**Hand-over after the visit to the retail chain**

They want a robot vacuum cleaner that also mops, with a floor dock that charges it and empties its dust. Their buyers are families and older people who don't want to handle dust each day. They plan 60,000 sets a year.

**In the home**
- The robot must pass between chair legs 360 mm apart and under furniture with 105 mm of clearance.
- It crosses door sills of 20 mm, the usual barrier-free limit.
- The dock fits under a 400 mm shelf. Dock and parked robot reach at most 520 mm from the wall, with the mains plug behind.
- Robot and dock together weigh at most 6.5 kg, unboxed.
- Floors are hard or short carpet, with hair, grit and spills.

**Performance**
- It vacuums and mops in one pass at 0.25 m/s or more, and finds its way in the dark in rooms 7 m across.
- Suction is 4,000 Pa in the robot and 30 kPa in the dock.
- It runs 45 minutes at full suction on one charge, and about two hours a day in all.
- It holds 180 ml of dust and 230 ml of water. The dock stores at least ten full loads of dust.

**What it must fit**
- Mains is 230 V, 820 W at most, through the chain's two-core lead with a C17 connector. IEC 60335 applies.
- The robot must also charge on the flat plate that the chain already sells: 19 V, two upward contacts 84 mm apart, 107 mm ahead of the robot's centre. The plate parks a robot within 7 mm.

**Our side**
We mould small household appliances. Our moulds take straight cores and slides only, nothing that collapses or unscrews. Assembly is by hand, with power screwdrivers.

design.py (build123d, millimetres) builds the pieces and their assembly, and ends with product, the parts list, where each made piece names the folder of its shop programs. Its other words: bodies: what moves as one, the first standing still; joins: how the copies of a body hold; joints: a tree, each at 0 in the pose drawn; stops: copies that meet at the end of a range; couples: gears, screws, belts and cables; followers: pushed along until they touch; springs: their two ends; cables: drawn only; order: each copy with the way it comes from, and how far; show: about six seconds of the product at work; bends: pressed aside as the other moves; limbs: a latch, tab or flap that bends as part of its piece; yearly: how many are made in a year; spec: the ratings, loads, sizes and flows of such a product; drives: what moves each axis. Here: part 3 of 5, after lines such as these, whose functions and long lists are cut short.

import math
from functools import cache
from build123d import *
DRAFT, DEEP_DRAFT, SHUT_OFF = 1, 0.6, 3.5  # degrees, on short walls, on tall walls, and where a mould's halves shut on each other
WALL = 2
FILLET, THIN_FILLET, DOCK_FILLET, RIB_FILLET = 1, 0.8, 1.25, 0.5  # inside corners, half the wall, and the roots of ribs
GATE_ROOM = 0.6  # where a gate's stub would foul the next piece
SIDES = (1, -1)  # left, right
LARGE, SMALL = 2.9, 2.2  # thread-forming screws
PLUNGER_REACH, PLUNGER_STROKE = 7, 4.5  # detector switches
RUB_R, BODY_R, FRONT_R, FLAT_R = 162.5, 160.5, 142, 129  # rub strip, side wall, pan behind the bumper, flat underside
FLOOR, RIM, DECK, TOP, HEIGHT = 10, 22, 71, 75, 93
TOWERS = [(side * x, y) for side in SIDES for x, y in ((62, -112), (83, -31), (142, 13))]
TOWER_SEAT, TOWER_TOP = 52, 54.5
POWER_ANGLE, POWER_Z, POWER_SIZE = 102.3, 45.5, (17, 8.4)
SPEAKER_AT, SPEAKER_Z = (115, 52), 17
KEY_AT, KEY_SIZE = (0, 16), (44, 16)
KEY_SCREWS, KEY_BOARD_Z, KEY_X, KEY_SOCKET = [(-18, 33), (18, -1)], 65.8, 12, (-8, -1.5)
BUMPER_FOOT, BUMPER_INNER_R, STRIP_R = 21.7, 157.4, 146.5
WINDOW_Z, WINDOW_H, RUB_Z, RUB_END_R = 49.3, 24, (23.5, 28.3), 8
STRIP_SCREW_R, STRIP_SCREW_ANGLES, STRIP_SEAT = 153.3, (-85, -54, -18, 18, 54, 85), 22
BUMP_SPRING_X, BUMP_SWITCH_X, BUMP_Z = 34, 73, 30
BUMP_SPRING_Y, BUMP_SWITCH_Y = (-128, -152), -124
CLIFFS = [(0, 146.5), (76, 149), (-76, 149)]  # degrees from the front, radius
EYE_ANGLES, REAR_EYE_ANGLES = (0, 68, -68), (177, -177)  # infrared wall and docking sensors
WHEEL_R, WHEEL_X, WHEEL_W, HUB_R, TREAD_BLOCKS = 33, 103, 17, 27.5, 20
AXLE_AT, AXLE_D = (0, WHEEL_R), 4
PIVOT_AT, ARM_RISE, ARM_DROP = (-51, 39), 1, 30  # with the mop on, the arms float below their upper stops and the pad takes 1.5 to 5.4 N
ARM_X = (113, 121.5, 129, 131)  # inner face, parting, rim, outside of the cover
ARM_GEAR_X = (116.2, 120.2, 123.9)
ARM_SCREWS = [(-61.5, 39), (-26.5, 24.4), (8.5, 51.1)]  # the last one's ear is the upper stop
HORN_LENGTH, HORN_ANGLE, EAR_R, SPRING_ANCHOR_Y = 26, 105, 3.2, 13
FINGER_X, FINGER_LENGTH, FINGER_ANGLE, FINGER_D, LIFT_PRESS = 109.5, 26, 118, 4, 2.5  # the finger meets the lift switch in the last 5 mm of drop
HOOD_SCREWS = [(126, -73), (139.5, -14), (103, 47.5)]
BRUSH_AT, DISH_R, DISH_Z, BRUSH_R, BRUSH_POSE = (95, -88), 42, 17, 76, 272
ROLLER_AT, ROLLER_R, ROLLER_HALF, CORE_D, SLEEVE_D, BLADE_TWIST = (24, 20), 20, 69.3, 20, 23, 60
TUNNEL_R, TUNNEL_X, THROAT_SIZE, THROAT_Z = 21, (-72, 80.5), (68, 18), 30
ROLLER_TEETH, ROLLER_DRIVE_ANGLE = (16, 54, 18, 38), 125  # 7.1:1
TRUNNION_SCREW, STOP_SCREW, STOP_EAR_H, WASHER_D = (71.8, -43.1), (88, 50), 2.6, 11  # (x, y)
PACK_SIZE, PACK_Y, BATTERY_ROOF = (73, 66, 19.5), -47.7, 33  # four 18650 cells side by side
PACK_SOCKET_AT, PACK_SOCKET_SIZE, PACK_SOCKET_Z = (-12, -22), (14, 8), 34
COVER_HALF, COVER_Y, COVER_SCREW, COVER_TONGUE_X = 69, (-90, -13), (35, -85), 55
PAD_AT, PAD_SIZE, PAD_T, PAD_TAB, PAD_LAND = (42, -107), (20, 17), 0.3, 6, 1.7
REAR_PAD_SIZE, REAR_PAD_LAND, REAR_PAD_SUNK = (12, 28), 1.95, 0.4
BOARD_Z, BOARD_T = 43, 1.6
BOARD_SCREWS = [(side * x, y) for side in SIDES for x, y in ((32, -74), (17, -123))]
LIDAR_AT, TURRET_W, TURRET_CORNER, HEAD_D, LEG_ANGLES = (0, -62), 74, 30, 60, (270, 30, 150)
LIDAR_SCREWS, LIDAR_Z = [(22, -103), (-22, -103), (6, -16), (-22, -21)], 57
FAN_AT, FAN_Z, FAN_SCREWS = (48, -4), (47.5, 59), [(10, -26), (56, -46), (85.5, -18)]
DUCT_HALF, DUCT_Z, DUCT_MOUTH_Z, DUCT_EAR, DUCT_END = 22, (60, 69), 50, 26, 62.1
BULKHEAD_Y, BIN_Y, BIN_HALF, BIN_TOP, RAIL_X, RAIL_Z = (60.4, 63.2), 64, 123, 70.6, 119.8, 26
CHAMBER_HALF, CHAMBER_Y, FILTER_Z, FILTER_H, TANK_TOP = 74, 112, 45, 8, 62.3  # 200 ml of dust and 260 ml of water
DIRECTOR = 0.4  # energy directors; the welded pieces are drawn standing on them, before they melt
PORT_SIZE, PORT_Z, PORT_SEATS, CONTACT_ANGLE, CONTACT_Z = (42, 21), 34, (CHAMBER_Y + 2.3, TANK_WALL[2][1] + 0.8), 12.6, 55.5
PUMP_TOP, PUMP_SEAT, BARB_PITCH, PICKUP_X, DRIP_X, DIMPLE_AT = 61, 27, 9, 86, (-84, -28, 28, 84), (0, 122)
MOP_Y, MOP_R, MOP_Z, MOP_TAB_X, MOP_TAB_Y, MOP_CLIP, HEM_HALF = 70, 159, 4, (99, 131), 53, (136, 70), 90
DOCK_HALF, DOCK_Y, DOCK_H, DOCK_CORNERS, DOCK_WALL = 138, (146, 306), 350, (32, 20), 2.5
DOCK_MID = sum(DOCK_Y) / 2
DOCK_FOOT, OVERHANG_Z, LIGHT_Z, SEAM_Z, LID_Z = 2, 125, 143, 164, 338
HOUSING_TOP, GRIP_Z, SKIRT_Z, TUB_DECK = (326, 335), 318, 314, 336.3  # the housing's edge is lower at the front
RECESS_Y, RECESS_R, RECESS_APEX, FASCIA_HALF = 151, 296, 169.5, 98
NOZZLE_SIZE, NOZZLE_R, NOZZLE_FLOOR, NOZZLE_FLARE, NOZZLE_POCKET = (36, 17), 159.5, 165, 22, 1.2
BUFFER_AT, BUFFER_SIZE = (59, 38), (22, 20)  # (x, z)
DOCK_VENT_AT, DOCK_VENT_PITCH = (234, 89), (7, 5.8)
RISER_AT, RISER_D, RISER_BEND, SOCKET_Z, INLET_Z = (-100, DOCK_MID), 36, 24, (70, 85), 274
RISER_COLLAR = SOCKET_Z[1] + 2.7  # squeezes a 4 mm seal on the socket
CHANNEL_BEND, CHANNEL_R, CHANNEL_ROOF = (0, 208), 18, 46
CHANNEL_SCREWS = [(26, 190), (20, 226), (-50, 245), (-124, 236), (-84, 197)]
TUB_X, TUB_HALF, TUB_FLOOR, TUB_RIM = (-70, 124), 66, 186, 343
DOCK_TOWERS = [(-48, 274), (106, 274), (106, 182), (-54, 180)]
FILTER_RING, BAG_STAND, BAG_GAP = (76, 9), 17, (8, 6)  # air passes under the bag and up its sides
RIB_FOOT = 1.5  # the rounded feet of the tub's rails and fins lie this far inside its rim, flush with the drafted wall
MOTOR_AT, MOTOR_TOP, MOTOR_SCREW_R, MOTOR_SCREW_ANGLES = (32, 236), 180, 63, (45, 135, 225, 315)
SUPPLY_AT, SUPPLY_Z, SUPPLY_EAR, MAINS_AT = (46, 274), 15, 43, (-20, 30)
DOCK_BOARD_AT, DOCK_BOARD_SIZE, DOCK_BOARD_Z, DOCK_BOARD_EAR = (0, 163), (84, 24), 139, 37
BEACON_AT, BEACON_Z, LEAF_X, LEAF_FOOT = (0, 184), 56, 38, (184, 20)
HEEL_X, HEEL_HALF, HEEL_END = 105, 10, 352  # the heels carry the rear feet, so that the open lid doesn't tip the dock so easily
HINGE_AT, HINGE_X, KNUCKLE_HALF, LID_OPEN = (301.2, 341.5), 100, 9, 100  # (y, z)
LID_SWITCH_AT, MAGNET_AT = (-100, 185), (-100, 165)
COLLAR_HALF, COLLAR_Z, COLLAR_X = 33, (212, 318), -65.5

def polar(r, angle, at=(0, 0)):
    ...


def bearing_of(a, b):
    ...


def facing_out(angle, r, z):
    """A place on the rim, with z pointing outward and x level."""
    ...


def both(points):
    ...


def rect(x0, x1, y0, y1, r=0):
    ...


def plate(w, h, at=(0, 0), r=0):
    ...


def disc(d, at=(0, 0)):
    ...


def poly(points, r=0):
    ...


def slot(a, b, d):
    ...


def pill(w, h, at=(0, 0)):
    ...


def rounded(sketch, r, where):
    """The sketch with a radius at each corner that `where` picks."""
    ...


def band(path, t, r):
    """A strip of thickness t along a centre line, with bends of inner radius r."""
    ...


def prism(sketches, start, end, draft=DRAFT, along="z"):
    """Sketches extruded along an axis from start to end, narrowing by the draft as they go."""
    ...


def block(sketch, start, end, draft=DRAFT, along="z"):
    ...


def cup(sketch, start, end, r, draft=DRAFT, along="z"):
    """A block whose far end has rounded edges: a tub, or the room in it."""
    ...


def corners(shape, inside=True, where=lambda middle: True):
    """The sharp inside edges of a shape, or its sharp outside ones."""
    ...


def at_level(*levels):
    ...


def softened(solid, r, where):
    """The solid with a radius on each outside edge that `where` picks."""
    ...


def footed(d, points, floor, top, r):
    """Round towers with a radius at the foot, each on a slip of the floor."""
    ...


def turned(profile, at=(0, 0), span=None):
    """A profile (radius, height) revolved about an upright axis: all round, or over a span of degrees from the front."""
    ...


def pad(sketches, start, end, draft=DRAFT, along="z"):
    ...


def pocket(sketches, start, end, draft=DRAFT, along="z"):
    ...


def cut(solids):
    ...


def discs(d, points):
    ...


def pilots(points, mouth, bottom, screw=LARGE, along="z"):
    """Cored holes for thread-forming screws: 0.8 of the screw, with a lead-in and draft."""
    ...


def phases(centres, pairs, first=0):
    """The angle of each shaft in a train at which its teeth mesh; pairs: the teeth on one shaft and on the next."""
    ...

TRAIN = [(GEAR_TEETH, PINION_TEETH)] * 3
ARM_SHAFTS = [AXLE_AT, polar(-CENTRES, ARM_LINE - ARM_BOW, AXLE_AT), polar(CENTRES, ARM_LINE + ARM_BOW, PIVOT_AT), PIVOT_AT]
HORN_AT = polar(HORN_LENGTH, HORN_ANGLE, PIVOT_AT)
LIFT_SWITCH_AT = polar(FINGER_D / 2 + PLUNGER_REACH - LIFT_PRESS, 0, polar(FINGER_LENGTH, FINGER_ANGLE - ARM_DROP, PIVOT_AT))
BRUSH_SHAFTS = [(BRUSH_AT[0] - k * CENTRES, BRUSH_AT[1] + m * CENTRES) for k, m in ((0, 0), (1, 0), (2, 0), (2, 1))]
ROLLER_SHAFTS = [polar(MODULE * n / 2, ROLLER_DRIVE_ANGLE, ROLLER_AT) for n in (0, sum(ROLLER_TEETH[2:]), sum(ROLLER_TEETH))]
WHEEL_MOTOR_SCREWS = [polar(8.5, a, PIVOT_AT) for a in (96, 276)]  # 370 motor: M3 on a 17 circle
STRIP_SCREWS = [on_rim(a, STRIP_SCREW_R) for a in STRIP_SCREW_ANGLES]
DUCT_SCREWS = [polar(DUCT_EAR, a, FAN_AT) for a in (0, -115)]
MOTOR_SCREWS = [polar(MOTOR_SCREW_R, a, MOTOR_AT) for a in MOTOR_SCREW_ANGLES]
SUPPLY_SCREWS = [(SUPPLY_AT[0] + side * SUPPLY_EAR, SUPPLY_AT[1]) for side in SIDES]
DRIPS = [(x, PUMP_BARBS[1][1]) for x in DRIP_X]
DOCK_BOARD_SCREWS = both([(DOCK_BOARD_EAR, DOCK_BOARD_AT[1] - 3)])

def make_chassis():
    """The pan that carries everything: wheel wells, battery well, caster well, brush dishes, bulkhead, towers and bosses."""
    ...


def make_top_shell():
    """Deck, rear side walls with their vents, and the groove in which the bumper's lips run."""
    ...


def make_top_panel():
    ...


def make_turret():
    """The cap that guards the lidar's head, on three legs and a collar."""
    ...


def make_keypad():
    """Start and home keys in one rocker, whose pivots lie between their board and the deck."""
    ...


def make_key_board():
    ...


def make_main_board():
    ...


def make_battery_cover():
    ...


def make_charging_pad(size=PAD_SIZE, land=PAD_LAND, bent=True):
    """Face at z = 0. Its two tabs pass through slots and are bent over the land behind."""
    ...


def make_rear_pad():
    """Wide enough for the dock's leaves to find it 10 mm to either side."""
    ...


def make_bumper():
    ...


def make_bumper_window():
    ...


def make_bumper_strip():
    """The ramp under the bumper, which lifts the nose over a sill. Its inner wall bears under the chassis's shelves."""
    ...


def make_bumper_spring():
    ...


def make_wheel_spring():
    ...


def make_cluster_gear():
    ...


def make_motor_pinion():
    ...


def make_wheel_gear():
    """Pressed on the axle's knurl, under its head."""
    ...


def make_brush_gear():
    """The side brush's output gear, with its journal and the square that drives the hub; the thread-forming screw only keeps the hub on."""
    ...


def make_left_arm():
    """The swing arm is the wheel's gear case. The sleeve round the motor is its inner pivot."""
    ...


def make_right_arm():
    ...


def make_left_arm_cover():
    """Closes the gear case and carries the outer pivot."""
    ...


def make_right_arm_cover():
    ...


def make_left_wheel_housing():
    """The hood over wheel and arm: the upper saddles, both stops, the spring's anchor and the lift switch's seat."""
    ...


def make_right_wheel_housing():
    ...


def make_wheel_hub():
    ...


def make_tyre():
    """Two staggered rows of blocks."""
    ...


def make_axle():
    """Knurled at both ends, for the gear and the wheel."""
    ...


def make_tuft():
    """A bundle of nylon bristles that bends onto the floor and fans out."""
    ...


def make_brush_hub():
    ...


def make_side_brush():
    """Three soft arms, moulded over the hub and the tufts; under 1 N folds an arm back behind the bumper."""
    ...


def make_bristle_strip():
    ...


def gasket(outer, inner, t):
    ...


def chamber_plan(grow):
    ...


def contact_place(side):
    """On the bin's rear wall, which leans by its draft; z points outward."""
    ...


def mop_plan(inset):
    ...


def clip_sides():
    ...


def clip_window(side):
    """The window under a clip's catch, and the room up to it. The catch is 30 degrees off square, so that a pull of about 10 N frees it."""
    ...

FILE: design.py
def make_mop_plate():
    """Clips into the chassis at both ends and bears on the bin's underside. The four jets reach the pad through its holes."""
    face, catch = MOP_Z + WALL, RIM
    tabs = lambda inset: [rect(side * (MOP_TAB_X[0] + inset), side * (MOP_TAB_X[1] - inset), MOP_TAB_Y + inset, MOP_Y + 6 - 4 * inset, 5 - inset) for side in SIDES]
    feet = [plate(9, 17, (side * (MOP_CLIP[0] - 3), MOP_CLIP[1])) for side in SIDES]
    with BuildPart() as p:
        pad(mop_plan(0) + tabs(0) + feet, MOP_Z, face, 0)
        pad(tabs(0), face, FLOOR - 1, 0)
        pocket([t - plate(1.6, 60, (side * sum(MOP_TAB_X) / 2, MOP_Y)) for t, side in zip(tabs(1.8), SIDES)], MOP_Z, FLOOR - 3, 0)
        pad(rect(-92, 92, MOP_Y + 2, MOP_Y + 3.5), face, FLOOR - 0.1)
        pocket(discs(6, DRIPS), MOP_Z, face, 0)
        for side in SIDES:
            clip = poly([(side * (MOP_CLIP[0] + u), z) for u, z in ((-1.9, face), (0.25, face), (-0.3, catch + 3.3), (-1.4, catch + 3.3), (-2.7, catch + 1.1), (-2.7, catch - 0.5), (-1.9, catch - 0.5))])
            add(block(clip, MOP_CLIP[1] - 7, MOP_CLIP[1] + 7, 0, "y") & clip_sides())
            cut(clip_window(side))
    return p.part


def make_mop_pad():
    with BuildPart() as p:
        pad(mop_plan(-1) + rect(-HEM_HALF, HEM_HALF, MOP_Y - 4, MOP_Y + 4), 0, MOP_Z, 0)
    return p.part


# ---------------------------------------------------------------- dock

DOCK_LEAN = math.tan(math.radians(DEEP_DRAFT))
DOCK_FLOOR = DOCK_FOOT + DOCK_WALL


def dock_plan(inset):
    plan = rect(inset - DOCK_HALF, DOCK_HALF - inset, DOCK_Y[0] + inset, DOCK_Y[1] - inset)
    plan = rounded(plan, DOCK_CORNERS[0] - inset, lambda v: v.Y < DOCK_MID)
    return rounded(plan, DOCK_CORNERS[1] - inset, lambda v: v.Y > DOCK_Y[1] - inset - 0.1)


def recess(grow, top):
    """The hollow under the overhang in which the robot's rear nests."""
    plan = rect(-200, 200, 100, RECESS_Y + grow) + (disc(2 * (RECESS_R + grow), (0, RECESS_APEX - RECESS_R)) & rect(-200, 200, 110, 300))
    return block(plan, 0, top, DEEP_DRAFT)


def channel_plan(r):
    x, y = CHANNEL_BEND
    return rect(x - r, x + r, RECESS_APEX - 10, y) + disc(2 * r, CHANNEL_BEND) + slot(CHANNEL_BEND, RISER_AT, 2 * r - 0.4)


def hatch_plan(grow):
    """The clearing cover's outline."""
    plan = channel_plan(CHANNEL_R + 7 + grow) & rect(-200, 200, RECESS_APEX + 1.8 - grow, 400)
    return plan + discs(11 + 2 * grow, CHANNEL_SCREWS)


def dock_vents(side):
    """Seven columns of holes that shorten toward the edges."""
    holes = [(DOCK_VENT_AT[0] + i * DOCK_VENT_PITCH[0], DOCK_VENT_AT[1] + j * DOCK_VENT_PITCH[1]) for i in range(-3, 4) for j in range(-6, 7) if abs(j) <= (6, 6, 5, 4)[abs(i)]]
    return prism(discs(3.2, holes), side * (DOCK_HALF - 5), side * (DOCK_HALF + 1), 0, "x")


def nozzle_plan(grow, wider=0):
    return plate(NOZZLE_SIZE[0] + wider + 2 * grow, NOZZLE_SIZE[1] + 2 * grow, (0, PORT_Z), 2 + grow)


def nozzle_pocket(start, play=0):
    """In the recess's wall, where the fascia traps the flange of the nozzle's seal."""
    return block(nozzle_plan(9.5 + play, 4), start, RECESS_APEX + 6, 0, "y") & recess(NOZZLE_POCKET, OVERHANG_Z).fuse(block(plate(100, 100, (0, 100)), 0, OVERHANG_Z, 0))


def dock_front_windows(start=DOCK_Y[0]):
    """Suction port, contact windows and the beacon's window."""
    return prism([nozzle_plan(0), *(plate(LEAF_W + 2, 16, at, 1) for at in both([(LEAF_X, CONTACT_Z)])), plate(26, 9, (0, BEACON_Z + 6), 2)], start, RECESS_APEX + 6, 0, "y")


def light_hole():
    return block(disc(3, (0, LIGHT_Z)), DOCK_Y[0] - 20, DOCK_Y[0] + 4, 0, "y")


def mains_hole():
    """For an IEC 60320 C18 inlet."""
    return block(plate(27.5, 20, MAINS_AT, 2), DOCK_Y[1] - 6, DOCK_Y[1] + 20, 0, "y")


def dock_heels():
    """Two tongues behind the back wall, each with a fin on top, that carry the rear feet. They start inside the wall."""
    y, z, solids = DOCK_Y[1] - 3.5, DOCK_FOOT, []
    tongue = poly([(y, z), (HEEL_END + 1, z), (HEEL_END + 1, z + DOCK_WALL), (y, z + DOCK_WALL + 0.9)])
    fin = poly([(y, z + 1), (HEEL_END - 4, z + 1), (HEEL_END - 4, z + DOCK_WALL), (y, z + 22)])
    for x in (HEEL_X, -HEEL_X):
        plan = rounded(rect(x - HEEL_HALF, x + HEEL_HALF, y - 1, HEEL_END), 4, lambda v: v.Y > HEEL_END - 1)
        solids.append(block(plan, z + 4, z - 1) & block(tongue, x - 20, x + 20, 0, "x"))
        solids.append(block(rect(x - 1, x + 1, z, z + 24), y - 1, HEEL_END, DEEP_DRAFT, "y") & block(fin, x - 5, x + 5, 0, "x"))
    return solids

def make_dock_base():
    """The lower housing: floor, recess, suction channel with the riser's socket, side vents and the towers that carry the bag chamber."""
    root, hatch = DOCK_FOOT + 1, DOCK_FOOT + 6
    room = block(dock_plan(DOCK_WALL), SEAM_Z, DOCK_FLOOR, DEEP_DRAFT) - recess(DOCK_WALL, OVERHANG_Z + DOCK_WALL)
    with BuildPart() as inside:
        pad(hatch_plan(DOCK_WALL), root, hatch + DOCK_WALL)
        pad(channel_plan(CHANNEL_R + DOCK_WALL), root, CHANNEL_ROOF + DOCK_WALL)
        fillet(corners(inside.part, where=at_level(hatch + DOCK_WALL)), DOCK_FILLET)
        add(turned([(0, CHANNEL_ROOF), (19.4, CHANNEL_ROOF), (19.05, SOCKET_Z[1]), (0, SOCKET_Z[1])], RISER_AT))
        pad(discs(6.4, CHANNEL_SCREWS), root, hatch + 9)
        pad(discs(7, DOCK_TOWERS), TUB_FLOOR - 11, TUB_FLOOR)
        pad(discs(6.4, SUPPLY_SCREWS), root, SUPPLY_Z)
        pad(discs(6.6, both([(LEAF_X, LEAF_FOOT[0])])), root, LEAF_FOOT[1])
        pad(plate(16, 2, (BEACON_AT[0], BEACON_AT[1])) + disc(5.6, BEACON_AT), CHANNEL_ROOF + 1, BEACON_Z, DEEP_DRAFT)
        pad(discs(5.4, DOCK_BOARD_SCREWS), OVERHANG_Z + 1, DOCK_BOARD_Z)
        cut(recess(1, OVERHANG_Z + 1))
    with BuildPart() as p:
        add(block(dock_plan(0), SEAM_Z, DOCK_FOOT, DEEP_DRAFT) - recess(0, OVERHANG_Z))
        fillet(corners(p.part), DOCK_FILLET)
        fillet(p.faces().sort_by(Axis.Z)[0].edges(), 1.5)
        cut(softened(room.solid(), DOCK_FILLET, at_level(DOCK_FLOOR, OVERHANG_Z + DOCK_WALL)))
        pad(dock_plan(1.3) - dock_plan(DOCK_WALL), SEAM_Z, SEAM_Z + 2.5, 0)
        add([inside.part, footed(21, DOCK_TOWERS, DOCK_FLOOR, TUB_FLOOR - 10, DOCK_FILLET)])
        add(dock_heels())
        pocket(hatch_plan(0.3), DOCK_FOOT, hatch)
        cut(cup(channel_plan(CHANNEL_R) & rect(-200, 200, RECESS_APEX + 4.2, 400), hatch, CHANNEL_ROOF, DOCK_FILLET))
        cut(turned([(0, CHANNEL_ROOF), (15.6, CHANNEL_ROOF), (15.3, SOCKET_Z[0]), (17.1, SOCKET_Z[0]), (17.3, SOCKET_Z[1] - 0.6), (17.6, SOCKET_Z[1]), (0, SOCKET_Z[1])], RISER_AT))
        pocket(discs(16.4, DOCK_TOWERS), DOCK_FOOT, TUB_FLOOR - 12.5, DEEP_DRAFT)
        cut(pilots(DOCK_TOWERS, TUB_FLOOR, TUB_FLOOR - 11) + pilots(SUPPLY_SCREWS, SUPPLY_Z, DOCK_FLOOR) + pilots(CHANNEL_SCREWS, hatch, hatch + 7.8))
        cut(pilots(both([(LEAF_X, LEAF_FOOT[0])]), LEAF_FOOT[1], DOCK_FLOOR + 1) + pilots([BEACON_AT], BEACON_Z, CHANNEL_ROOF + DOCK_WALL, SMALL) + pilots(DOCK_BOARD_SCREWS, DOCK_BOARD_Z, OVERHANG_Z + DOCK_WALL, SMALL))
        cut(dock_vents(1) + dock_vents(-1) + dock_front_windows() + [nozzle_pocket(DOCK_Y[0], 0.2), light_hole(), mains_hole()])
    return p.part


def buffers(inset):
    """Two hollow stops that meet the robot's rear like a vee, and so centre it and set the squeeze of the seal."""
    (x, z), (w, h) = BUFFER_AT, BUFFER_SIZE
    robot = block(disc(2 * (BODY_R + 0.1 + inset)), BIN_TOP, FLOOR, DEEP_DRAFT)
    return [block(plate(w - 2 * inset, h - 2 * inset, (side * x, z), 5 - inset), RECESS_APEX, DOCK_Y[0] - 5, 3, "y") - robot for side in SIDES]


def make_fascia():
    """The dark, glossy panel in the recess; infrared passes through it."""
    back = softened(recess(-0.05, OVERHANG_Z), DOCK_FILLET, lambda v: v.Z > OVERHANG_Z - 1 and v.Y > DOCK_Y[0])  # clears the radius under the overhang
    with BuildPart() as p:
        add((back - recess(-WALL, OVERHANG_Z)) & block(rect(-FASCIA_HALF, FASCIA_HALF, DOCK_FOOT + 4, OVERHANG_Z - 0.3, 6), 120, 200, 0, "y"))
        add([stop & recess(-1, OVERHANG_Z) for stop in buffers(0)])
        cut(buffers(WALL))
        fillet(corners(p.part), FILLET)
        cut([*dock_front_windows()[1:3], block(nozzle_plan(6.4, 4), DOCK_Y[0] + 15, RECESS_APEX, 0, "y")])
    return p.part


def make_nozzle_seal():
    """A thin, flared lip that the robot spreads as it backs in, and that the suction then draws onto its rear wall. The fascia clamps its flange."""
    with BuildPart() as p:
        add(block(nozzle_plan(6.4, 4), BODY_R - 4, RECESS_APEX, NOZZLE_FLARE, "y") & recess(0, OVERHANG_Z))
        add(nozzle_pocket(DOCK_Y[0] + 10) - recess(-0.25, OVERHANG_Z))
        pocket(nozzle_plan(5.3, 4), BODY_R - 4, NOZZLE_FLOOR, NOZZLE_FLARE, "y")
        pocket(nozzle_plan(0), BODY_R - 5, RECESS_APEX + 6, -0.6, "y")
        pocket(disc(2 * NOZZLE_R), FLOOR, DECK, 0)
    return p.part


def make_light_guide():
    with BuildPart() as p:
        add(turned([(0, 0), (1.46, 0), (1.46, 2.5), (2.6, 2.5), (2.6, 4), (1.6, 4), (1.5, 7), (0, 7)]))
    return p.part


def make_hatch():
    """The clear cover under the suction channel, for clearing a blockage."""
    with BuildPart() as p:
        pad(hatch_plan(0) & rect(-200, 200, RECESS_APEX + 1.5 + GATE_ROOM, 400), DOCK_FOOT + 3, DOCK_FOOT + 5, 0)
        pad(discs(5.4, CHANNEL_SCREWS), DOCK_FOOT + 5, DOCK_FOOT + 6, 0)
        pocket(discs(3.2, CHANNEL_SCREWS), DOCK_FOOT, DOCK_FOOT + 6, 0)
    return p.part


def make_hatch_seal():
    behind = lambda y: rect(-200, 200, y, 400)
    return gasket(channel_plan(CHANNEL_R + 4) & behind(RECESS_APEX + 1.8), channel_plan(CHANNEL_R) & behind(RECESS_APEX + 5), 1.5)


LEAF_T, LEAF_W, LEAF_BEND, LEAF_FREE = 0.4, 8, 1, 6  # free, it leans 6 degrees further forward: 3.7 mm and 1.2 N at the nose
LEAF_NOSE = (BODY_R - REAR_PAD_SUNK) * math.cos(math.radians(CONTACT_ANGLE)) - 0.05
LEAF_PATH = [(LEAF_FOOT[0] + 5, LEAF_FOOT[1] + LEAF_T / 2), (LEAF_FOOT[0] - 9, LEAF_FOOT[1] + LEAF_T / 2), (LEAF_FOOT[0] - 9, CONTACT_Z - 5),
             (LEAF_NOSE, CONTACT_Z - 5), (LEAF_NOSE, CONTACT_Z + 5), (LEAF_FOOT[0] - 14, CONTACT_Z + 5)]  # (y, z)


def make_contact_leaf():
    """A sprung finger that presses on one of the robot's rear pads."""
    with BuildPart() as p:
        pad(band(LEAF_PATH, LEAF_T, LEAF_BEND), -LEAF_W / 2, LEAF_W / 2, 0, "x")
        pocket(disc(3.2, (0, LEAF_FOOT[0])), 0, LEAF_FOOT[1] + 1, 0)
    return p.part


def make_dock_board():
    with BuildPart() as p:
        pad(plate(*DOCK_BOARD_SIZE, r=2), 0, BOARD_T, 0)
        pocket(discs(2.4, [(x, y - DOCK_BOARD_AT[1]) for x, y in DOCK_BOARD_SCREWS]), 0, BOARD_T, 0)
    return p.part


def make_dock_housing():
    """The upper housing: a sleeve whose top edge falls toward the front and dips for the fingers."""
    inset = lambda z: (z - SEAM_Z) * DOCK_LEAN
    with BuildPart() as p:
        pad(dock_plan(0), SEAM_Z, HOUSING_TOP[1], DEEP_DRAFT)
        pocket(dock_plan(DOCK_WALL), SEAM_Z, SKIRT_Z - DOCK_WALL, DEEP_DRAFT)
        pocket(dock_plan(1.15), SEAM_Z, SEAM_Z + 2.7, 0)
        pocket(dock_plan(inset(HOUSING_TOP[1]) + WALL), HOUSING_TOP[1], SKIRT_Z, DEEP_DRAFT)
        pocket(dock_plan(8), SKIRT_Z - 3, SKIRT_Z + 1, 0)
        pocket(poly([(DOCK_Y[0] - 1, HOUSING_TOP[0]), (DOCK_Y[0] + 20, HOUSING_TOP[0]), (DOCK_Y[1] - 12, HOUSING_TOP[1] + 0.1), (DOCK_Y[1] - 12, LID_Z), (DOCK_Y[0] - 1, LID_Z)]), -150, 150, 0, "x")
        pocket(poly([(-40, GRIP_Z), (40, GRIP_Z), (49, HOUSING_TOP[0] + 1), (-49, HOUSING_TOP[0] + 1)]), DOCK_Y[0] - 1, DOCK_Y[0] + 10, 0, "y")
    return p.part


def tub_plan(grow, more=0):
    return rect(TUB_X[0] - grow, TUB_X[1] + grow, DOCK_MID - TUB_HALF - grow - more, DOCK_MID + TUB_HALF + grow + more, 14 + grow)


def inlet_hole():
    return block(disc(RISER_D - 1.8, (DOCK_MID, INLET_Z)), -160, TUB_X[0] + 2, 0, "x")


def hinge_holes(d, side):
    return block(disc(d, HINGE_AT), side * (HINGE_X - KNUCKLE_HALF - 4), side * 160, 0, "x")


def bag_fin(gap):
    """The plan of a fin that holds the bag a gap off the tub's wall; its flanks run into the wall with a radius."""
    return rounded(rect(-1.5, 1.5, 0, gap - 0.3) + rect(-4, 4, -0.6, RIB_FOOT), DOCK_FILLET, lambda v: abs(v.X) < 2 and v.Y < gap / 2)


def make_bag_chamber():
    """The tub for the bag, hung from the dock's top deck: rails for the collar, the motor's grille and the lid's knuckles."""
    floor, (hy, hz) = TUB_FLOOR + DOCK_WALL, HINGE_AT
    with BuildPart() as ribs:
        pad(tub_plan(5), floor - 1, floor, 0)
        # rails and a stop for the bag's collar
        for side in SIDES:
            y = DOCK_MID + side * (COLLAR_HALF + 0.3)
            rail = rect(TUB_X[0] - 2, COLLAR_X + 5.6, y, y + side * 3.6) + rect(COLLAR_X + 1.8, COLLAR_X + 5.6, y - side * 4.5, y)
            foot = rect(TUB_X[0] - 2, TUB_X[0] + RIB_FOOT, y - side * 3, y + side * 6.6)
            rail = rounded(rail + foot, DOCK_FILLET, lambda v: math.dist((v.X, v.Y), (TUB_X[0] + RIB_FOOT, y + side * 1.8)) < 2)
            pad(rounded(rail, 0.6, lambda v: math.dist((v.X, v.Y), (COLLAR_X + 1.8, y)) < 0.1), floor, COLLAR_Z[1] - 18, 0.55)
        pad([rect(TUB_X[0], COLLAR_X + 3, DOCK_MID + y - 1, DOCK_MID + y + 1) for y in (-23, 23)], floor, COLLAR_Z[0])
        # ribs that keep the bag off the floor and the walls, and the motor's bosses
        pad([rect(x - 1, x + 1, DOCK_MID - 38, DOCK_MID + 34) for x in (-45, -18, 82, 105)], floor, floor + BAG_STAND)
        fins = [Pos(x, DOCK_MID + side * TUB_HALF) * Rot(Z=90 + side * 90) * bag_fin(BAG_GAP[1]) for x in (-30, 10, 50, 90) for side in SIDES]
        pad(fins + [Pos(TUB_X[1], DOCK_MID + y) * Rot(Z=90) * bag_fin(BAG_GAP[0]) for y in (-22, 22)], floor, floor + 90, 0.55)
        pad(discs(6.4, MOTOR_SCREWS), floor, floor + 8)
        # the filter's ring, which stays square inside, where the filter sits
        pad(disc(FILTER_RING[0], MOTOR_AT), floor, floor + FILTER_RING[1])
        fillet(corners(ribs.part, where=at_level(floor)), RIB_FILLET)
        pocket(disc(FILTER_RING[0] - 2 * WALL, MOTOR_AT), floor, floor + FILTER_RING[1], -DRAFT)
        add(cup(tub_plan(1), TUB_RIM, floor - 1, DOCK_FILLET + 1, DEEP_DRAFT), mode=Mode.INTERSECT)
    with BuildPart() as p:
        pad(dock_plan(4.2), SKIRT_Z, TUB_DECK, DEEP_DRAFT)
        pocket(dock_plan(6.4), SKIRT_Z, TUB_DECK - WALL, DEEP_DRAFT)
        add(cup(tub_plan(DOCK_WALL, 1), TUB_DECK - 1, TUB_FLOOR, DOCK_FILLET + DOCK_WALL, DEEP_DRAFT))  # the long walls are thicker, for 30 kPa with the duct blocked
        pad(tub_plan(3.2), TUB_DECK, TUB_RIM)
        fillet(corners(p.part), DOCK_FILLET)
        cut(cup(tub_plan(0), TUB_RIM, floor, DOCK_FILLET, DEEP_DRAFT))
        add(ribs.part)
        # the grille
        pocket([Pos(*MOTOR_AT) * (disc(56) & rect(-30, 30, y - 2, y + 2)) for y in range(-21, 22, 7)] + discs(3.2, DOCK_TOWERS), TUB_FLOOR, floor, 0)
        cut(pilots(MOTOR_SCREWS, TUB_FLOOR, floor + 6.5))
        # knuckles, the magnet's post and the switch's window
        knuckle = disc(6, HINGE_AT) + rect(hy - 3, hy + 3, TUB_DECK, hz)
        for side in SIDES:
            add(block(knuckle, side * HINGE_X - KNUCKLE_HALF, side * HINGE_X + KNUCKLE_HALF, 0, "x"))
            pad([rect(side * HINGE_X + x - 0.8, side * HINGE_X + x + 0.8, DOCK_MID + TUB_HALF + 2, hy - 2.5) for x in (-7, 0, 7)], TUB_DECK, hz - 0.5)
        pad(disc(9.4, MAGNET_AT), TUB_DECK, TUB_RIM)
        pocket(disc(6.1, MAGNET_AT), TUB_RIM, TUB_RIM - 3, 0)
        pocket(plate(10.1, 6.1, LID_SWITCH_AT), TUB_DECK - WALL, TUB_DECK, 0)
        cut([inlet_hole(), *(hinge_holes(2.96, side) for side in SIDES)])
    return p.part


@cache
def make_riser_front():
    """Half of the duct that climbs the dock's right side and turns into the bag; the halves are welded along their flanges."""
    x, r, corner = RISER_AT[0], RISER_D / 2 - 1, INLET_Z - RISER_BEND

    def tube(radius, past):
        leg = Solid.make_cylinder(radius, corner - SOCKET_Z[0] + past, Plane((x, DOCK_MID, SOCKET_Z[0] - past)))
        bend = Solid.revolve(Pos(x, DOCK_MID, corner) * disc(2 * radius).face(), 90, Axis((x + RISER_BEND, DOCK_MID, corner), (0, 1, 0)))
        spout = Solid.make_cylinder(radius, TUB_X[0] + 0.5 - x - RISER_BEND + past, Plane((x + RISER_BEND, DOCK_MID, INLET_Z), z_dir=(1, 0, 0)))
        return leg.fuse(bend, spout)

    flange = band([(x, RISER_COLLAR + 1), (x, INLET_Z), (TUB_X[0] - 3, INLET_Z)], 2 * r + 6, RISER_BEND - r - 3)
    with BuildPart() as p:
        add(tube(r, 0))
        pad(flange, DOCK_MID, DOCK_MID - 1.8, 0, "y")
        collar = block(rect(x - 30, x + 30, RISER_COLLAR, RISER_COLLAR + 2.2), DOCK_MID, DOCK_MID - 25, DEEP_DRAFT, "y")
        add(collar & block(disc(2 * r + 5.2, RISER_AT), SOCKET_Z[1], INLET_Z, 0))
        cut([tube(r - 1.8, 1), block(plate(400, 800), DOCK_MID, DOCK_MID + 30, 0, "y")])
    return p.part


def riser_prints(side):
    """The bore, run on past both mouths; its ends lean."""
    ends = block(rect(-200, TUB_X[0] + 3.5, SOCKET_Z[0] - 3, 400), DOCK_MID, DOCK_MID + side * RISER_D, SHUT_OFF, "y")
    return [block(disc(RISER_D - 5.6, RISER_AT), SOCKET_Z[0] - 4, SOCKET_Z[0] + 4, 0) & ends, block(disc(RISER_D - 5.6, (DOCK_MID, INLET_Z)), TUB_X[0] - 3, TUB_X[0] + 5, 0, "x") & ends]


def make_riser_back():
    return make_riser_front().mirror(Plane.XZ.offset(-DOCK_MID))


def make_riser_seal():
    return gasket(disc(RISER_D + 7), disc(RISER_D - 3), 4)


def make_motor_case():
    """A flame-retardant cup that draws the motor up against the grille; the air leaves by its slots."""
    step, foot = MOTOR_TOP - 45, MOTOR_TOP - 112
    with BuildPart() as p:
        add(turned([(0, foot), (41, foot), (42, step), (56, step), (57, TUB_FLOOR), (55, TUB_FLOOR), (54, step + WALL), (40, step + WALL), (39, foot + WALL), (0, foot + WALL)], MOTOR_AT))
        pad([slot(at, polar(-4, a, at), 9) - disc(111, MOTOR_AT) for at, a in zip(MOTOR_SCREWS, MOTOR_SCREW_ANGLES)], TUB_FLOOR - 2.5, TUB_FLOOR, 0)
        add(turned([(16.1, foot + 1), (18, foot + 1), (17.8, foot + 12), (16.3, foot + 12)], MOTOR_AT))
        pocket([slot(polar(24, a, MOTOR_AT), polar(33, a, MOTOR_AT), 8) for a in range(0, 360, 36)], foot, foot + WALL, 0)
        pocket([disc(8, polar(48, a, MOTOR_AT)) for a in range(0, 360, 20)], step, step + WALL, 0)
        pocket(discs(3.2, MOTOR_SCREWS), TUB_FLOOR - 3, TUB_FLOOR, 0)
    return p.part


def make_motor_ring():
    """Stretched over the motor's fan, which it cushions in the case. Origin: on the fan's face."""
    with BuildPart() as p:
        add(turned([(30, 0), (50.9, 0), (50.9, -10), (54.5, -10), (54.8, 3), (30.3, 3)]))
    return p.part


def make_motor_seal():
    """Squeezed to 3 between the ring and the chamber's floor, round the grille."""
    return gasket(disc(84), disc(60), 4.5)


def make_motor_cup():
    with BuildPart() as p:
        add(turned([(5, 0), (16.1, 0), (16.3, 14), (12, 14), (12, 5), (5, 5)]))
    return p.part


def make_motor_filter():
    with BuildPart() as p:
        pad(disc(FILTER_RING[0] - 2 * WALL), 0, 8, 0)
    return p.part


def make_filter_cage():
    """Pressed over the filter's ring. The bag lies on its twelve fins, and the air passes between them from all round. Origin: on the chamber's floor."""
    r, seat = FILTER_RING[0] / 2, FILTER_RING[1]
    with BuildPart() as p:
        add(turned([(r - 0.1, seat - 5), (r + 1.6, seat - 5), (r + 1.45, seat + 1.5), (r - 3, seat + 1.5), (r - 3, seat), (r - 0.19, seat)]))
        pad([Rot(0, 0, 30 * k) * rect(9, r + 1.2, -0.8, 0.8) for k in range(12)] + [disc(20) - disc(16.8)], seat, BAG_STAND)
    return p.part


def make_exhaust_filter():
    with BuildPart() as p:
        pad(plate(54, 82, r=6), 0, 6, 0)
    return p.part


def make_bag_collar():
    """Slides down the rails; the tab with the finger hole pulls the bag out."""
    (foot, top), y = COLLAR_Z, DOCK_MID
    outline = poly([(y - COLLAR_HALF + 6, foot), (y + COLLAR_HALF - 6, foot), (y + COLLAR_HALF, foot + 10), (y + COLLAR_HALF, top), (y - COLLAR_HALF, top), (y - COLLAR_HALF, foot + 10)], 2)
    with BuildPart() as p:
        pad(outline + disc(46, (y, top - 2)), COLLAR_X, COLLAR_X + WALL, 0, "x")
        pad(disc(48, (y, INLET_Z)), COLLAR_X + WALL, COLLAR_X + 4, 0, "x")
        # two lands take up the rails' draft, and the foot is bevelled to ride over the seal
        pad([plate(3, 16, (y + side * (COLLAR_HALF - 2), INLET_Z + 14)) for side in SIDES], COLLAR_X + WALL, COLLAR_X + WALL + 0.5, 30, "x")
        pad(poly([(COLLAR_X + WALL, foot), (COLLAR_X + 3.4, foot), (COLLAR_X + WALL, foot + 10)]), y - 21, y + 21, 0, "y")
        pocket(poly([(COLLAR_X, foot), (COLLAR_X + 1.8, foot), (COLLAR_X, foot + 10)]), y - 20, y + 20, 0, "y")
        pocket([disc(32, (y, INLET_Z)), disc(18, (y, top + 7))], COLLAR_X, COLLAR_X + 4, 2, "x")
    return p.part


def make_collar_seal():
    return gasket(disc(48), disc(35), 5.4)


def make_lid():
    """The bright band, with the plate that closes the chamber and the cheeks of the hinge."""
    ceiling, (hy, hz) = DOCK_H - 2 * WALL, HINGE_AT
    with BuildPart() as p:
        pad(dock_plan(1), LID_Z, DOCK_H)
        fillet(p.edges().group_by(Axis.Z)[-1], 0.6)
        cut(cup(dock_plan(3), LID_Z, ceiling, FILLET))
        pocket(dock_plan(3), DOCK_H, DOCK_H - WALL, 0)
        cheek = disc(6, HINGE_AT) + rect(hy - 3, hy + 3, hz, ceiling + 1)
        for side in SIDES:
            for way in SIDES:
                pad(cheek, side * HINGE_X + way * (KNUCKLE_HALF + 0.2), side * HINGE_X + way * (KNUCKLE_HALF + 3.7), 0, "x")
        pad([disc(9.4, MAGNET_AT), disc(4, LID_SWITCH_AT)], ceiling, TUB_RIM, 0)
        pad(disc(4, LID_SWITCH_AT), TUB_RIM, TUB_DECK + 4.5, 0)
        pocket(disc(6.1, MAGNET_AT), TUB_RIM, TUB_RIM + 3, 0)
        pocket(plate(10, 2 * GATE_ROOM, (0, DOCK_Y[1] - 3.2)), DOCK_H, DOCK_H - WALL, 0)  # for the stub of the top's gate
        cut([lid_tab(0.2), *lid_notches(), *(hinge_holes(3.2, side) for side in SIDES)])
    return p.part


def lid_notches():
    """Their upper edges meet the knuckles when the lid is open. A push of 7 N on its edge tips the dock, at under two thirds of their strength."""
    (hy, hz), lean = HINGE_AT, math.radians(LID_OPEN)
    top = hz + (3 - (DOCK_Y[1] - 1 - hy) * math.cos(lean)) / math.sin(lean)
    return prism([rect(side * HINGE_X - KNUCKLE_HALF - 0.2, side * HINGE_X + KNUCKLE_HALF + 0.2, hy - 4, DOCK_Y[1] - 0.5) for side in SIDES], top, LID_Z, -SHUT_OFF)


def lid_tab(grow):
    shape = poly([(-24 - grow, DOCK_H - 6.5 - grow), (24 + grow, DOCK_H - 6.5 - grow), (30 + grow, DOCK_H), (-30 - grow, DOCK_H)])
    return block(shape, DOCK_Y[0] - 1, DOCK_Y[0] + 2 + grow, 0, "y").fuse(block(rect(-28 - grow, 28 + grow, DOCK_Y[0], DOCK_Y[0] + 5), DOCK_H - WALL, DOCK_H, 0))


def make_lid_top():
    """The dark top of the lid, with the finger tab at its front."""
    with BuildPart() as p:
        pad(dock_plan(3.2), DOCK_H - WALL, DOCK_H, 0)
        add(lid_tab(0))
    return p.part


def make_lid_seal():
    return gasket(tub_plan(4), tub_plan(-2), 4)


# ---------------------------------------------------------------- bought parts

def screw(d, length, head_d, head_h, point):
    """A pan head with a cross recess."""
    tip = [(0, -length), (0.1 * d, -length), (d / 2, 0.8 * d - length)] if point else [(0, -length), (0.38 * d, -length), (d / 2, 0.12 * d - length)]
    with BuildPart() as p:
        add(turned([*tip, (d / 2, 0), (head_d / 2, 0), (head_d / 2, 0.5 * head_h), (0.32 * head_d, head_h), (0, head_h)]))
        pocket(plate(0.55 * head_d, 0.2 * d) + plate(0.2 * d, 0.55 * head_d), head_h, 0.4 * head_h, 0)
    return p.part


def make_tapping_screw(d, length):
    return screw(d, length, 1.9 * d, 0.83 * d, True)


def make_washer_screw(d, length):
    """A thread-forming screw with a washer pressed on its head."""
    with BuildPart() as p:
        pad(disc(WASHER_D), 0, 0.9, 0)
        add(screw(d, length, 1.9 * d, 0.83 * d + 0.6, True))
    return p.part


def make_machine_screw(d, length):
    return screw(d, length, min(2 * d, 5.6), 0.8 * d, False)


def make_dowel(d, length):
    with BuildPart() as p:
        add(turned([(0, 0), (0.4 * d, 0), (d / 2, 0.1 * d), (d / 2, length - 0.1 * d), (0.4 * d, length), (0, length)]))
    return p.part


def make_ring(outer, bore, width):
    with BuildPart() as p:
        pad(disc(outer) - disc(bore), 0, width, 0)
    return p.part


def make_puck(d, height):
    with BuildPart() as p:
        pad(disc(d), 0, height, 0)
    return p.part


def make_foot():
    with BuildPart() as p:
        add(turned([(0, -2), (5, -2), (6, 0), (0, 0)]))
    return p.part


def make_clip():
    with BuildPart() as p:
        pad(disc(7) - disc(3.2) - poly([(0, -1.35), (4, -1.9), (4, 1.9), (0, 1.35)]), 0, 0.6, 0)
    return p.part


def armature(d, length, shaft, out, play=0):
    """The shaft and the wound core inside a can of diameter d."""
    r, core, front, back = shaft / 2, 0.33 * d, play - 4.5, 4 - play - length
    return turned([(0, back - 2), (r, back - 2), (r, back), (core, back), (core, front), (r, front), (r, out - 0.2), (r - 0.2, out), (0, out)])


def make_motor(d, length, boss, shaft, screw_d, circle, encoder=False):
    """A brushed motor's can, behind its face at z = 0, with two solder tags or an encoder board and its plug."""
    with BuildPart() as p:
        add(turned([(0, 1.6), (boss / 2, 1.6), (boss / 2, 0), (d / 2 - 0.8, 0), (d / 2, -0.8), (d / 2, -length), (0, -length)]))
        if encoder:
            pad(disc(d - 2), -length, -length - 1.6, 0)
            pad([disc(12), plate(4, 12, (8.5, 0))], -length - 1.6, -length - 5, 0)
        else:
            pad([plate(2, 0.5, (0, side * (d / 2 - 4))) for side in SIDES], -length, -length - 2.5, 0)
        cut(armature(d + 0.6, length, shaft + 0.06, 3, 0.05))
        pocket(discs(screw_d, both([(circle / 2, 0)])), 0, -3.5, 0)
    return p.part


def make_rotor(d, length, shaft, out):
    with BuildPart() as p:
        add(armature(d, length, shaft, out))
    return p.part


def barbs(half, width, z):
    """Two wedges that spring out behind a wall of thickness z."""
    return [block(poly([(side * (half - 0.5), z + 0.05), (side * (half + 0.45), z + 0.05), (side * half, z + 1.6), (side * (half - 0.5), z + 1.6)]), -width / 2, width / 2, 0, "y") for side in SIDES]


def snap_in(w, h, depth, wall, r=0):
    """A body along +z with a flange in front of z = 0."""
    return [block(plate(w, h, r=r), 0, depth, 0), block(plate(w + 2.4, h + 1, r=r), -1, 0, 0), *barbs(w / 2, min(h - 2 * r, 3), wall)]


def make_switch():
    """A snap-in detector switch with a stroke of 4.5."""
    with BuildPart() as p:
        add(snap_in(10, 6, 9, WALL + 0.2))
        pad([plate(0.5, 2, at) for at in both([(3, 0)])], 9, 11, 0)
        pocket(disc(2.5), -1, 8.5, 0)
    return p.part


def make_plunger():
    with BuildPart() as p:
        add(turned([(0, -PLUNGER_REACH), (0.7, -PLUNGER_REACH), (1.2, 0.5 - PLUNGER_REACH), (1.2, 4), (0, 4)]))
    return p.part


def make_cliff_sensor():
    with BuildPart() as p:
        add(snap_in(22, 7, 6, WALL))
        pad(plate(8, 4), -1, -5, 0)
        pocket([plate(8.5, 4.6, at) for at in both([(5.2, 0)])], 6, 4.5, 0)
    return p.part


def make_infrared_sensor():
    """Its lens stands in a hole in the wall, its flange is bonded behind."""
    with BuildPart() as p:
        pad(plate(8, 4.9, r=1), 0, 1, 0)
        pad(plate(12, 9, r=1), 0, -4, 0)
    return p.part


def make_beacon():
    with BuildPart() as p:
        pad(rect(-12, 12, -10, 4, 1), 0, 1.6, 0)
        pad(rect(-12, 12, -10, -5), 1.6, 10, 0)
        pad(discs(4, [(x, 6) for x in (-7, 0, 7)]), -10, -12, 0, "y")
        pocket(disc(2.4), 0, 1.6, 0)
    return p.part


def make_power_switch():
    w, h = POWER_SIZE
    with BuildPart() as p:
        pad(pill(w, h), 0, 12, 0)
        pad(pill(w + 2, h + 2), 0, -0.6, 0)
        add(barbs(w / 2 + 0.3, 1.6, WALL + 0.6))
        pad([plate(0.5, 3, at) for at in both([(3, 0)])], 12, 15, 0)
    return p.part


def make_bin_socket():
    """Eight spring fingers behind the bulkhead, drawn at their working height: pressed in by 0.8 of their 1.5."""
    with BuildPart() as p:
        add(snap_in(22, 8, 7, WALL))
        pad([plate(1.2, 3, (2.5 * k - 8.75, 0)) for k in range(8)], -1, -1.35, 0)
    return p.part


def make_battery_socket():
    """Three spring fingers, sunk in the well's roof and drawn at their working height, so that the pack drops out with its cover off."""
    with BuildPart() as p:
        add(snap_in(*PACK_SOCKET_SIZE, 5, WALL))
        pad([plate(2, 4, (3 * k, 0)) for k in (-1, 0, 1)], -1, FLOOR + WALL + PACK_SIZE[2] - PACK_SOCKET_Z, 0)
    return p.part


def make_bin_plug():
    with BuildPart() as p:
        pad(plate(22, 8), 0, 2.1, 0)
        pad(plate(25, 10), 2.1, 6, 0)
    return p.part


def make_mains_inlet():
    with BuildPart() as p:
        add(snap_in(27.4, 19.9, 18, DOCK_WALL + 0.2, 2))
        pocket(poly([(-12, -8), (12, -8), (12, 3), (7, 8), (-7, 8), (-12, 3)], 1), -1, 16, 0)
        pad([plate(2, 4, at) for at in both([(7, -2)])], 16, 4, 0)
        pad([plate(0.8, 4.8, at) for at in both([(7, 0)])], 18, 24, 0)
    return p.part


def make_speaker():
    with BuildPart() as p:
        add(turned([(0, 0.8), (5.5, 0.8), (6, 0), (7.4, 0), (7.4, 2.5), (4.5, 3), (4.5, 5), (0, 5)]))
    return p.part


def make_battery():
    w, length, h = PACK_SIZE
    with BuildPart() as p:
        pad(pill(w, h, (0, h / 2)), -length / 2, length / 2, 0, "y")
    return p.part


def make_battery_pad():
    with BuildPart() as p:
        pad(plate(50, 40, r=4), 0, 2, 0)
    return p.part


def make_lidar():
    """The fixed part: bearing, belt, encoder and electronics, with the motor in a pod."""
    pod = polar(46, 155, LIDAR_AT)
    with BuildPart() as p:
        pad(disc(66, LIDAR_AT) + [slot(at, LIDAR_AT, 8) for at in LIDAR_SCREWS] + slot(pod, LIDAR_AT, 22), LIDAR_Z, LIDAR_Z + WALL, 0)
        pad(disc(66, LIDAR_AT), LIDAR_Z, TOP - 1, 0)
        pad(disc(22, pod), LIDAR_Z, LIDAR_Z - 8, 0)
        pad(plate(8, 4, (LIDAR_AT[0], LIDAR_AT[1] + 26)), LIDAR_Z, LIDAR_Z - 4, 0)
        pocket(discs(3.2, LIDAR_SCREWS), LIDAR_Z, LIDAR_Z + WALL, 0)
        pocket(disc(30.1, LIDAR_AT), TOP, TOP - 9, 0)
    return p.part


def make_lidar_head():
    with BuildPart() as p:
        pad(disc(HEAD_D), TOP - 0.5, HEIGHT - 4.3, 0)
        chamfer(p.edges().group_by(Axis.Z)[-1], 1)
        pad(disc(30), TOP - 0.5, TOP - 8.95, 0)
        cut([facing_out(a, HEAD_D / 2, TOP + 6.5) * block(disc(d), 1, -5, 0) for a, d in ((-20, 9.5), (22, 7))])
    return p.part


def make_fan():
    """A blower's volute: the eye is on top, the motor below, and the outlet points to the rear."""
    (x, y), (foot, top) = FAN_AT, FAN_Z
    spiral = [polar(31 + 6 * k / 14, 45 + 22.5 * k, FAN_AT) for k in range(15)]
    outline = Face(Wire([Edge.make_spline([Vector(*q) for q in spiral]), *Wire.make_polygon([spiral[-1], (x + 37, y + 40), (spiral[0][0] - 4, y + 40), (spiral[0][0] - 4, y + 27), spiral[0]], close=False).edges()]))
    with BuildPart() as p:
        pad(outline, foot, top, 0)
        pad([slot(at, FAN_AT, 7) for at in FAN_SCREWS], foot, foot + WALL, 0)
        pad(disc(26, FAN_AT), foot, foot - 5, 0)
        pad(discs(5, DUCT_SCREWS), top, DUCT_Z[1] - 1.5, 0)
        pocket([disc(49, FAN_AT), rect(x + 19.5, x + 35.5, y + 4, y + 41)], foot + 1.5, top - 1.5, 0)
        pocket(disc(24, FAN_AT), top - 2, top, 0)
        pocket([disc(3.06, FAN_AT)], foot - 4, foot + 2, 0)
        pocket(discs(3.2, FAN_SCREWS), foot, foot + WALL, 0)
        pocket(discs(1.8, DUCT_SCREWS), top + 2, DUCT_Z[1], 0)
    return p.part


def impeller(d, height, blades, shaft, reach):
    with BuildPart() as p:
        pad(disc(d), 0, 1, 0)
        pad([Rot(0, 0, 360 * k / blades) * poly([(0.2 * d, 0), (0.2 * d + 1, 0.6), (0.36 * d + 1, -0.3 * d), (0.36 * d, -0.3 * d - 0.6)]) for k in range(blades)], 1, height, 0)
        pad(disc(shaft), 3, -reach, 0)
    return p.part


def make_fan_impeller():
    return impeller(48, 7.5, 9, 3, 5.95)


def make_pump():
    """Origin on the motor's end; its two barbs point along +z."""
    head = PUMP_TOP - PUMP_SEAT
    with BuildPart() as p:
        pad(disc(16.1), 0, 22, 0)
        pad(plate(17, 17, r=4), 22, head, 0)
        pad(discs(2.4, [(0, side * BARB_PITCH / 2) for side in SIDES]), head, head + 5, 0)
        pad(plate(4, 6, (-9, 0)), 10, 14, 0)
    return p.part


def make_filter():
    """Pleated H11 paper in a gasketed frame."""
    with BuildPart() as p:
        pad(chamber_plan(-0.3), 0, FILTER_H, 0)
        pleats = lambda shift: [plate(2.4, CHAMBER_Y - BIN_Y - 10, (6 * k + shift, (BIN_Y + WALL + CHAMBER_Y) / 2)) for k in range(-11, 11)]
        pocket(pleats(1.5), FILTER_H, 1, 0)
        pocket(pleats(4.5), 0, FILTER_H - 1, 0)
    return p.part


def make_dock_motor():
    """A through-flow universal motor; origin on its fan's face."""
    with BuildPart() as p:
        add(turned([(17, 0), (52, 0), (52, -32), (35, -38), (35, -85), (24, -95), (12, -95), (12, -105), (4.03, -105), (4.03, -80), (20, -80), (20, -40), (4.03, -40), (4.03, -24), (48, -24), (48, -1.5), (17, -1.5)]))
        pad([plate(14, 16, at) for at in both([(29, 0)])], -78, -92, 0)
        pocket([disc(8, polar(42, a)) for a in range(0, 360, 45)], -23, -40, 0)
    return p.part


def make_dock_impeller():
    with BuildPart() as p:
        add(impeller(92, 14, 9, 8, 78))
        pad(disc(39), -22.1, -61.9, 0)
    return p.part


def make_supply():
    with BuildPart() as p:
        pad(plate(76, 40, r=3), 0, 28, 0)
        pad(pill(2 * SUPPLY_EAR + 8, 9), 0, WALL, 0)
        pad([plate(10, 7, (x, 0)) for x in (-26, 0, 26)], 28, 34, 0)
        pocket(discs(3.2, both([(SUPPLY_EAR, 0)])), 0, WALL, 0)
    return p.part


def make_bag():
    """Nonwoven, 2.5 litres."""
    x0, x1, half, foot, top = COLLAR_X + 6.5, TUB_X[1] - BAG_GAP[0], TUB_HALF - BAG_GAP[1], TUB_FLOOR + DOCK_WALL + BAG_STAND, COLLAR_Z[1] + 14
    with BuildPart() as p:
        with Locations(((x0 + x1) / 2, DOCK_MID, (foot + top) / 2)):
            Box(x1 - x0, 2 * half, top - foot)
        fillet(p.edges(), 10)
        offset(amount=-0.8, mode=Mode.SUBTRACT)
        pad(disc(46, (DOCK_MID, INLET_Z)), COLLAR_X + 4, x0 + 0.4, 0, "x")
        pocket(disc(33, (DOCK_MID, INLET_Z)), COLLAR_X, x0 + 2, 0, "x")
    return p.part


# ---------------------------------------------------------------- places

OVER = Rot(180, 0, 0)
TO_FRONT, TO_REAR = Rot(90, 0, 0), Rot(-90, 0, 0)  # z onto -y, and onto +y


def from_above(points, z):
    return [Pos(*at, z) for at in points]


def from_below(points, z):
    return [Pos(*at, z) * OVER for at in points]


def axial(side, at, x, spin=0, inward=False):
    """A place on a crosswise shaft, with z pointing away from the robot's middle unless inward."""
    return Plane.YZ.location * Pos(*at, side * x) * Rot(0, 0, spin) * (OVER if (side < 0) != inward else Rot())


def brush_shafts(side):
    return [(side * x, y) for x, y in BRUSH_SHAFTS]

ARM_PHASES = phases(ARM_SHAFTS, TRAIN)
BRUSH_PHASES = {side: phases(brush_shafts(side), TRAIN, BRUSH_POSE) for side in SIDES}
ROLLER_PHASES = phases(ROLLER_SHAFTS, [(ROLLER_TEETH[3], ROLLER_TEETH[2]), (ROLLER_TEETH[1], ROLLER_TEETH[0])])
PLATE_X, CAP_X = -TUNNEL_X[0], ROLLER_HALF + WALL + 0.5
TANK_FACE = TANK_TOP + DIRECTOR + WALL
SWITCH_PLACES = ([Pos(side * BUMP_SWITCH_X, BUMP_SWITCH_Y, BUMP_Z) * TO_REAR for side in SIDES]
                 + [Pos(side * FINGER_X, *LIFT_SWITCH_AT) * TO_REAR for side in SIDES] + [Pos(*LID_SWITCH_AT, TUB_DECK) * OVER])
SWITCH_PRESSED = (0, 0, 0, 0, 2.5)  # bumper, lift and lid switches

if __name__ == "__main__":
    large, long_large, washer_screw = make_tapping_screw(LARGE, 9.5), make_tapping_screw(LARGE, 13), make_washer_screw(LARGE, 8)
    short_small, small, long_small = (make_tapping_screw(SMALL, length) for length in (6.5, 9.5, 13))
    m2, m25, m3 = make_machine_screw(2, 4), make_machine_screw(2.5, 5), make_machine_screw(3, 5)
    cluster, motor_pinion, gear_pin, hinge_pin = make_cluster_gear(), make_motor_pinion(), make_dowel(2, 16), make_dowel(3, 26)
    wheel_motor, wheel_rotor = make_motor(24.4, 31, 6.4, 2, 3, 17, encoder=True), make_rotor(24.4, 31, 2, 7)
    brush_motor, brush_rotor = make_motor(32, 18.5, 6.4, 2, 2, 17), make_rotor(32, 18.5, 2, 6.5)
    wheel_gear, axle, hub, tyre, wheel_spring = make_wheel_gear(), make_axle(), make_wheel_hub(), make_tyre(), make_wheel_spring()
    brush_gear, brush_hub, side_brush, tuft, bristles = make_brush_gear(), make_brush_hub(), make_side_brush(), make_tuft(), make_bristle_strip()
    charging_pad, rear_pad, switch, plunger, cliff, eye = make_charging_pad(), make_rear_pad(), make_switch(), make_plunger(), make_cliff_sensor(), make_infrared_sensor()
    bumper_spring, leaf, exhaust_filter, foot, magnet = make_bumper_spring(), make_contact_leaf(), make_exhaust_filter(), make_foot(), make_puck(6, 3)
    assembly = Compound(children=[
        Location() * make_chassis(),  # Chassis-1
        Location() * make_top_shell(),  # Top shell-1
        Location() * make_top_panel(),  # Top panel-1
        Location() * make_turret(),  # Turret-1
        *[place * long_large for place in from_below(TOWERS, TOWER_SEAT)],  # Shell screw
        Location() * make_keypad(),  # Keypad-1
        Pos(*KEY_AT, KEY_BOARD_Z) * make_key_board(),  # Key board-1
        *[place * short_small for place in from_below(KEY_SCREWS, KEY_BOARD_Z)],  # Key board screw
        Pos(0, 0, BOARD_Z) * make_main_board(),  # Main board-1
        *[place * short_small for place in from_above(BOARD_SCREWS, BOARD_Z + BOARD_T)],  # Main board screw
        Location() * make_lidar(),  # Lidar base-1
        Pos(*LIDAR_AT) * make_lidar_head(),  # Lidar head-1
        *[place * long_large for place in from_below(LIDAR_SCREWS, LIDAR_Z)],  # Lidar screw
        Pos(0, PACK_Y, FLOOR + WALL) * make_battery(),  # Battery-1
        Pos(0, PACK_Y - 4, FLOOR + WALL + PACK_SIZE[2]) * make_battery_pad(),  # Battery foam-1
        Pos(*PACK_SOCKET_AT, PACK_SOCKET_Z) * make_battery_socket(),  # Battery socket-1
        Location() * make_battery_cover(),  # Battery cover-1
        *[place * small for place in from_below(both([COVER_SCREW]), FLOOR + 2.8)],  # Battery cover screw
        *[place * charging_pad for place in from_above(both([PAD_AT]), FLOOR)],  # Charging pad
        *[contact_place(side) * OVER * rear_pad for side in SIDES],  # Rear pad
        *[Rot(0, 0, a) * Pos(0, -r, RIM + WALL) * OVER * cliff for a, r in CLIFFS],  # Cliff sensor
        *[facing_out(a, BUMPER_INNER_R - 0.42, WINDOW_Z) * eye for a in EYE_ANGLES] + [facing_out(a, BODY_R - 2.3, CONTACT_Z) * eye for a in REAR_EYE_ANGLES],  # Infrared sensor
        *[place * switch for place in SWITCH_PLACES],  # Switch
        *[place * Pos(0, 0, depth) * plunger for place, depth in zip(SWITCH_PLACES, SWITCH_PRESSED)],  # Plunger
        facing_out(-POWER_ANGLE, BODY_R, POWER_Z) * OVER * make_power_switch(),  # Power switch-1
        Pos(*SPEAKER_AT, SPEAKER_Z) * make_speaker(),  # Speaker-1

        Location() * make_bumper(),  # Bumper-1
        Location() * make_bumper_window(),  # Bumper window-1
        Location() * make_bumper_strip(),  # Bumper strip-1
        *[place * small for place in from_below(STRIP_SCREWS, STRIP_SEAT)],  # Strip screw
        *[Pos(side * BUMP_SPRING_X, BUMP_SPRING_Y[0], BUMP_Z) * TO_FRONT * bumper_spring for side in SIDES],  # Bumper spring

        Location() * make_left_arm(),  # Left arm-1
        Location() * make_right_arm(),  # Right arm-1
        Location() * make_left_arm_cover(),  # Left arm cover-1
        Location() * make_right_arm_cover(),  # Right arm cover-1
        Location() * make_left_wheel_housing(),  # Left wheel housing-1
        Location() * make_right_wheel_housing(),  # Right wheel housing-1
        *[place * large for place in from_above(both(HOOD_SCREWS), PIVOT_AT[1] + WALL)],  # Wheel housing screw
        *[axial(side, at, ARM_X[3]) * small for side in SIDES for at in ARM_SCREWS],  # Arm screw
        *[axial(side, PIVOT_AT, ARM_X[0], bearing_of(PIVOT_AT, WHEEL_MOTOR_SCREWS[0])) * wheel_motor for side in SIDES],  # Wheel motor
        *[axial(side, PIVOT_AT, ARM_X[0]) * wheel_rotor for side in SIDES],  # Wheel rotor
        *[axial(side, at, ARM_X[0] + WALL) * m3 for side in SIDES for at in WHEEL_MOTOR_SCREWS],  # Wheel motor screw
        *[axial(side, PIVOT_AT, ARM_GEAR_X[0] - 0.6, ARM_PHASES[3]) * motor_pinion for side in SIDES],  # Motor pinion
        *[axial(side, ARM_SHAFTS[k], ARM_GEAR_X[2 - k], ARM_PHASES[k]) * cluster for side in SIDES for k in (1, 2)],  # Cluster gear
        *[axial(side, ARM_SHAFTS[k], ARM_X[0] + 1) * gear_pin for side in SIDES for k in (1, 2)],  # Gear pin
        *[axial(side, AXLE_AT, ARM_GEAR_X[2], ARM_PHASES[0]) * wheel_gear for side in SIDES],  # Wheel gear
        *[axial(side, AXLE_AT, ARM_GEAR_X[2] + 3, inward=True) * axle for side in SIDES],  # Axle
        *[axial(side, AXLE_AT, WHEEL_X) * hub for side in SIDES],  # Wheel hub
        *[axial(side, AXLE_AT, WHEEL_X) * tyre for side in SIDES],  # Tyre
        *[Pos(side * ARM_X[1], SPRING_ANCHOR_Y, HORN_AT[1]) * TO_FRONT * wheel_spring for side in SIDES],  # Wheel spring
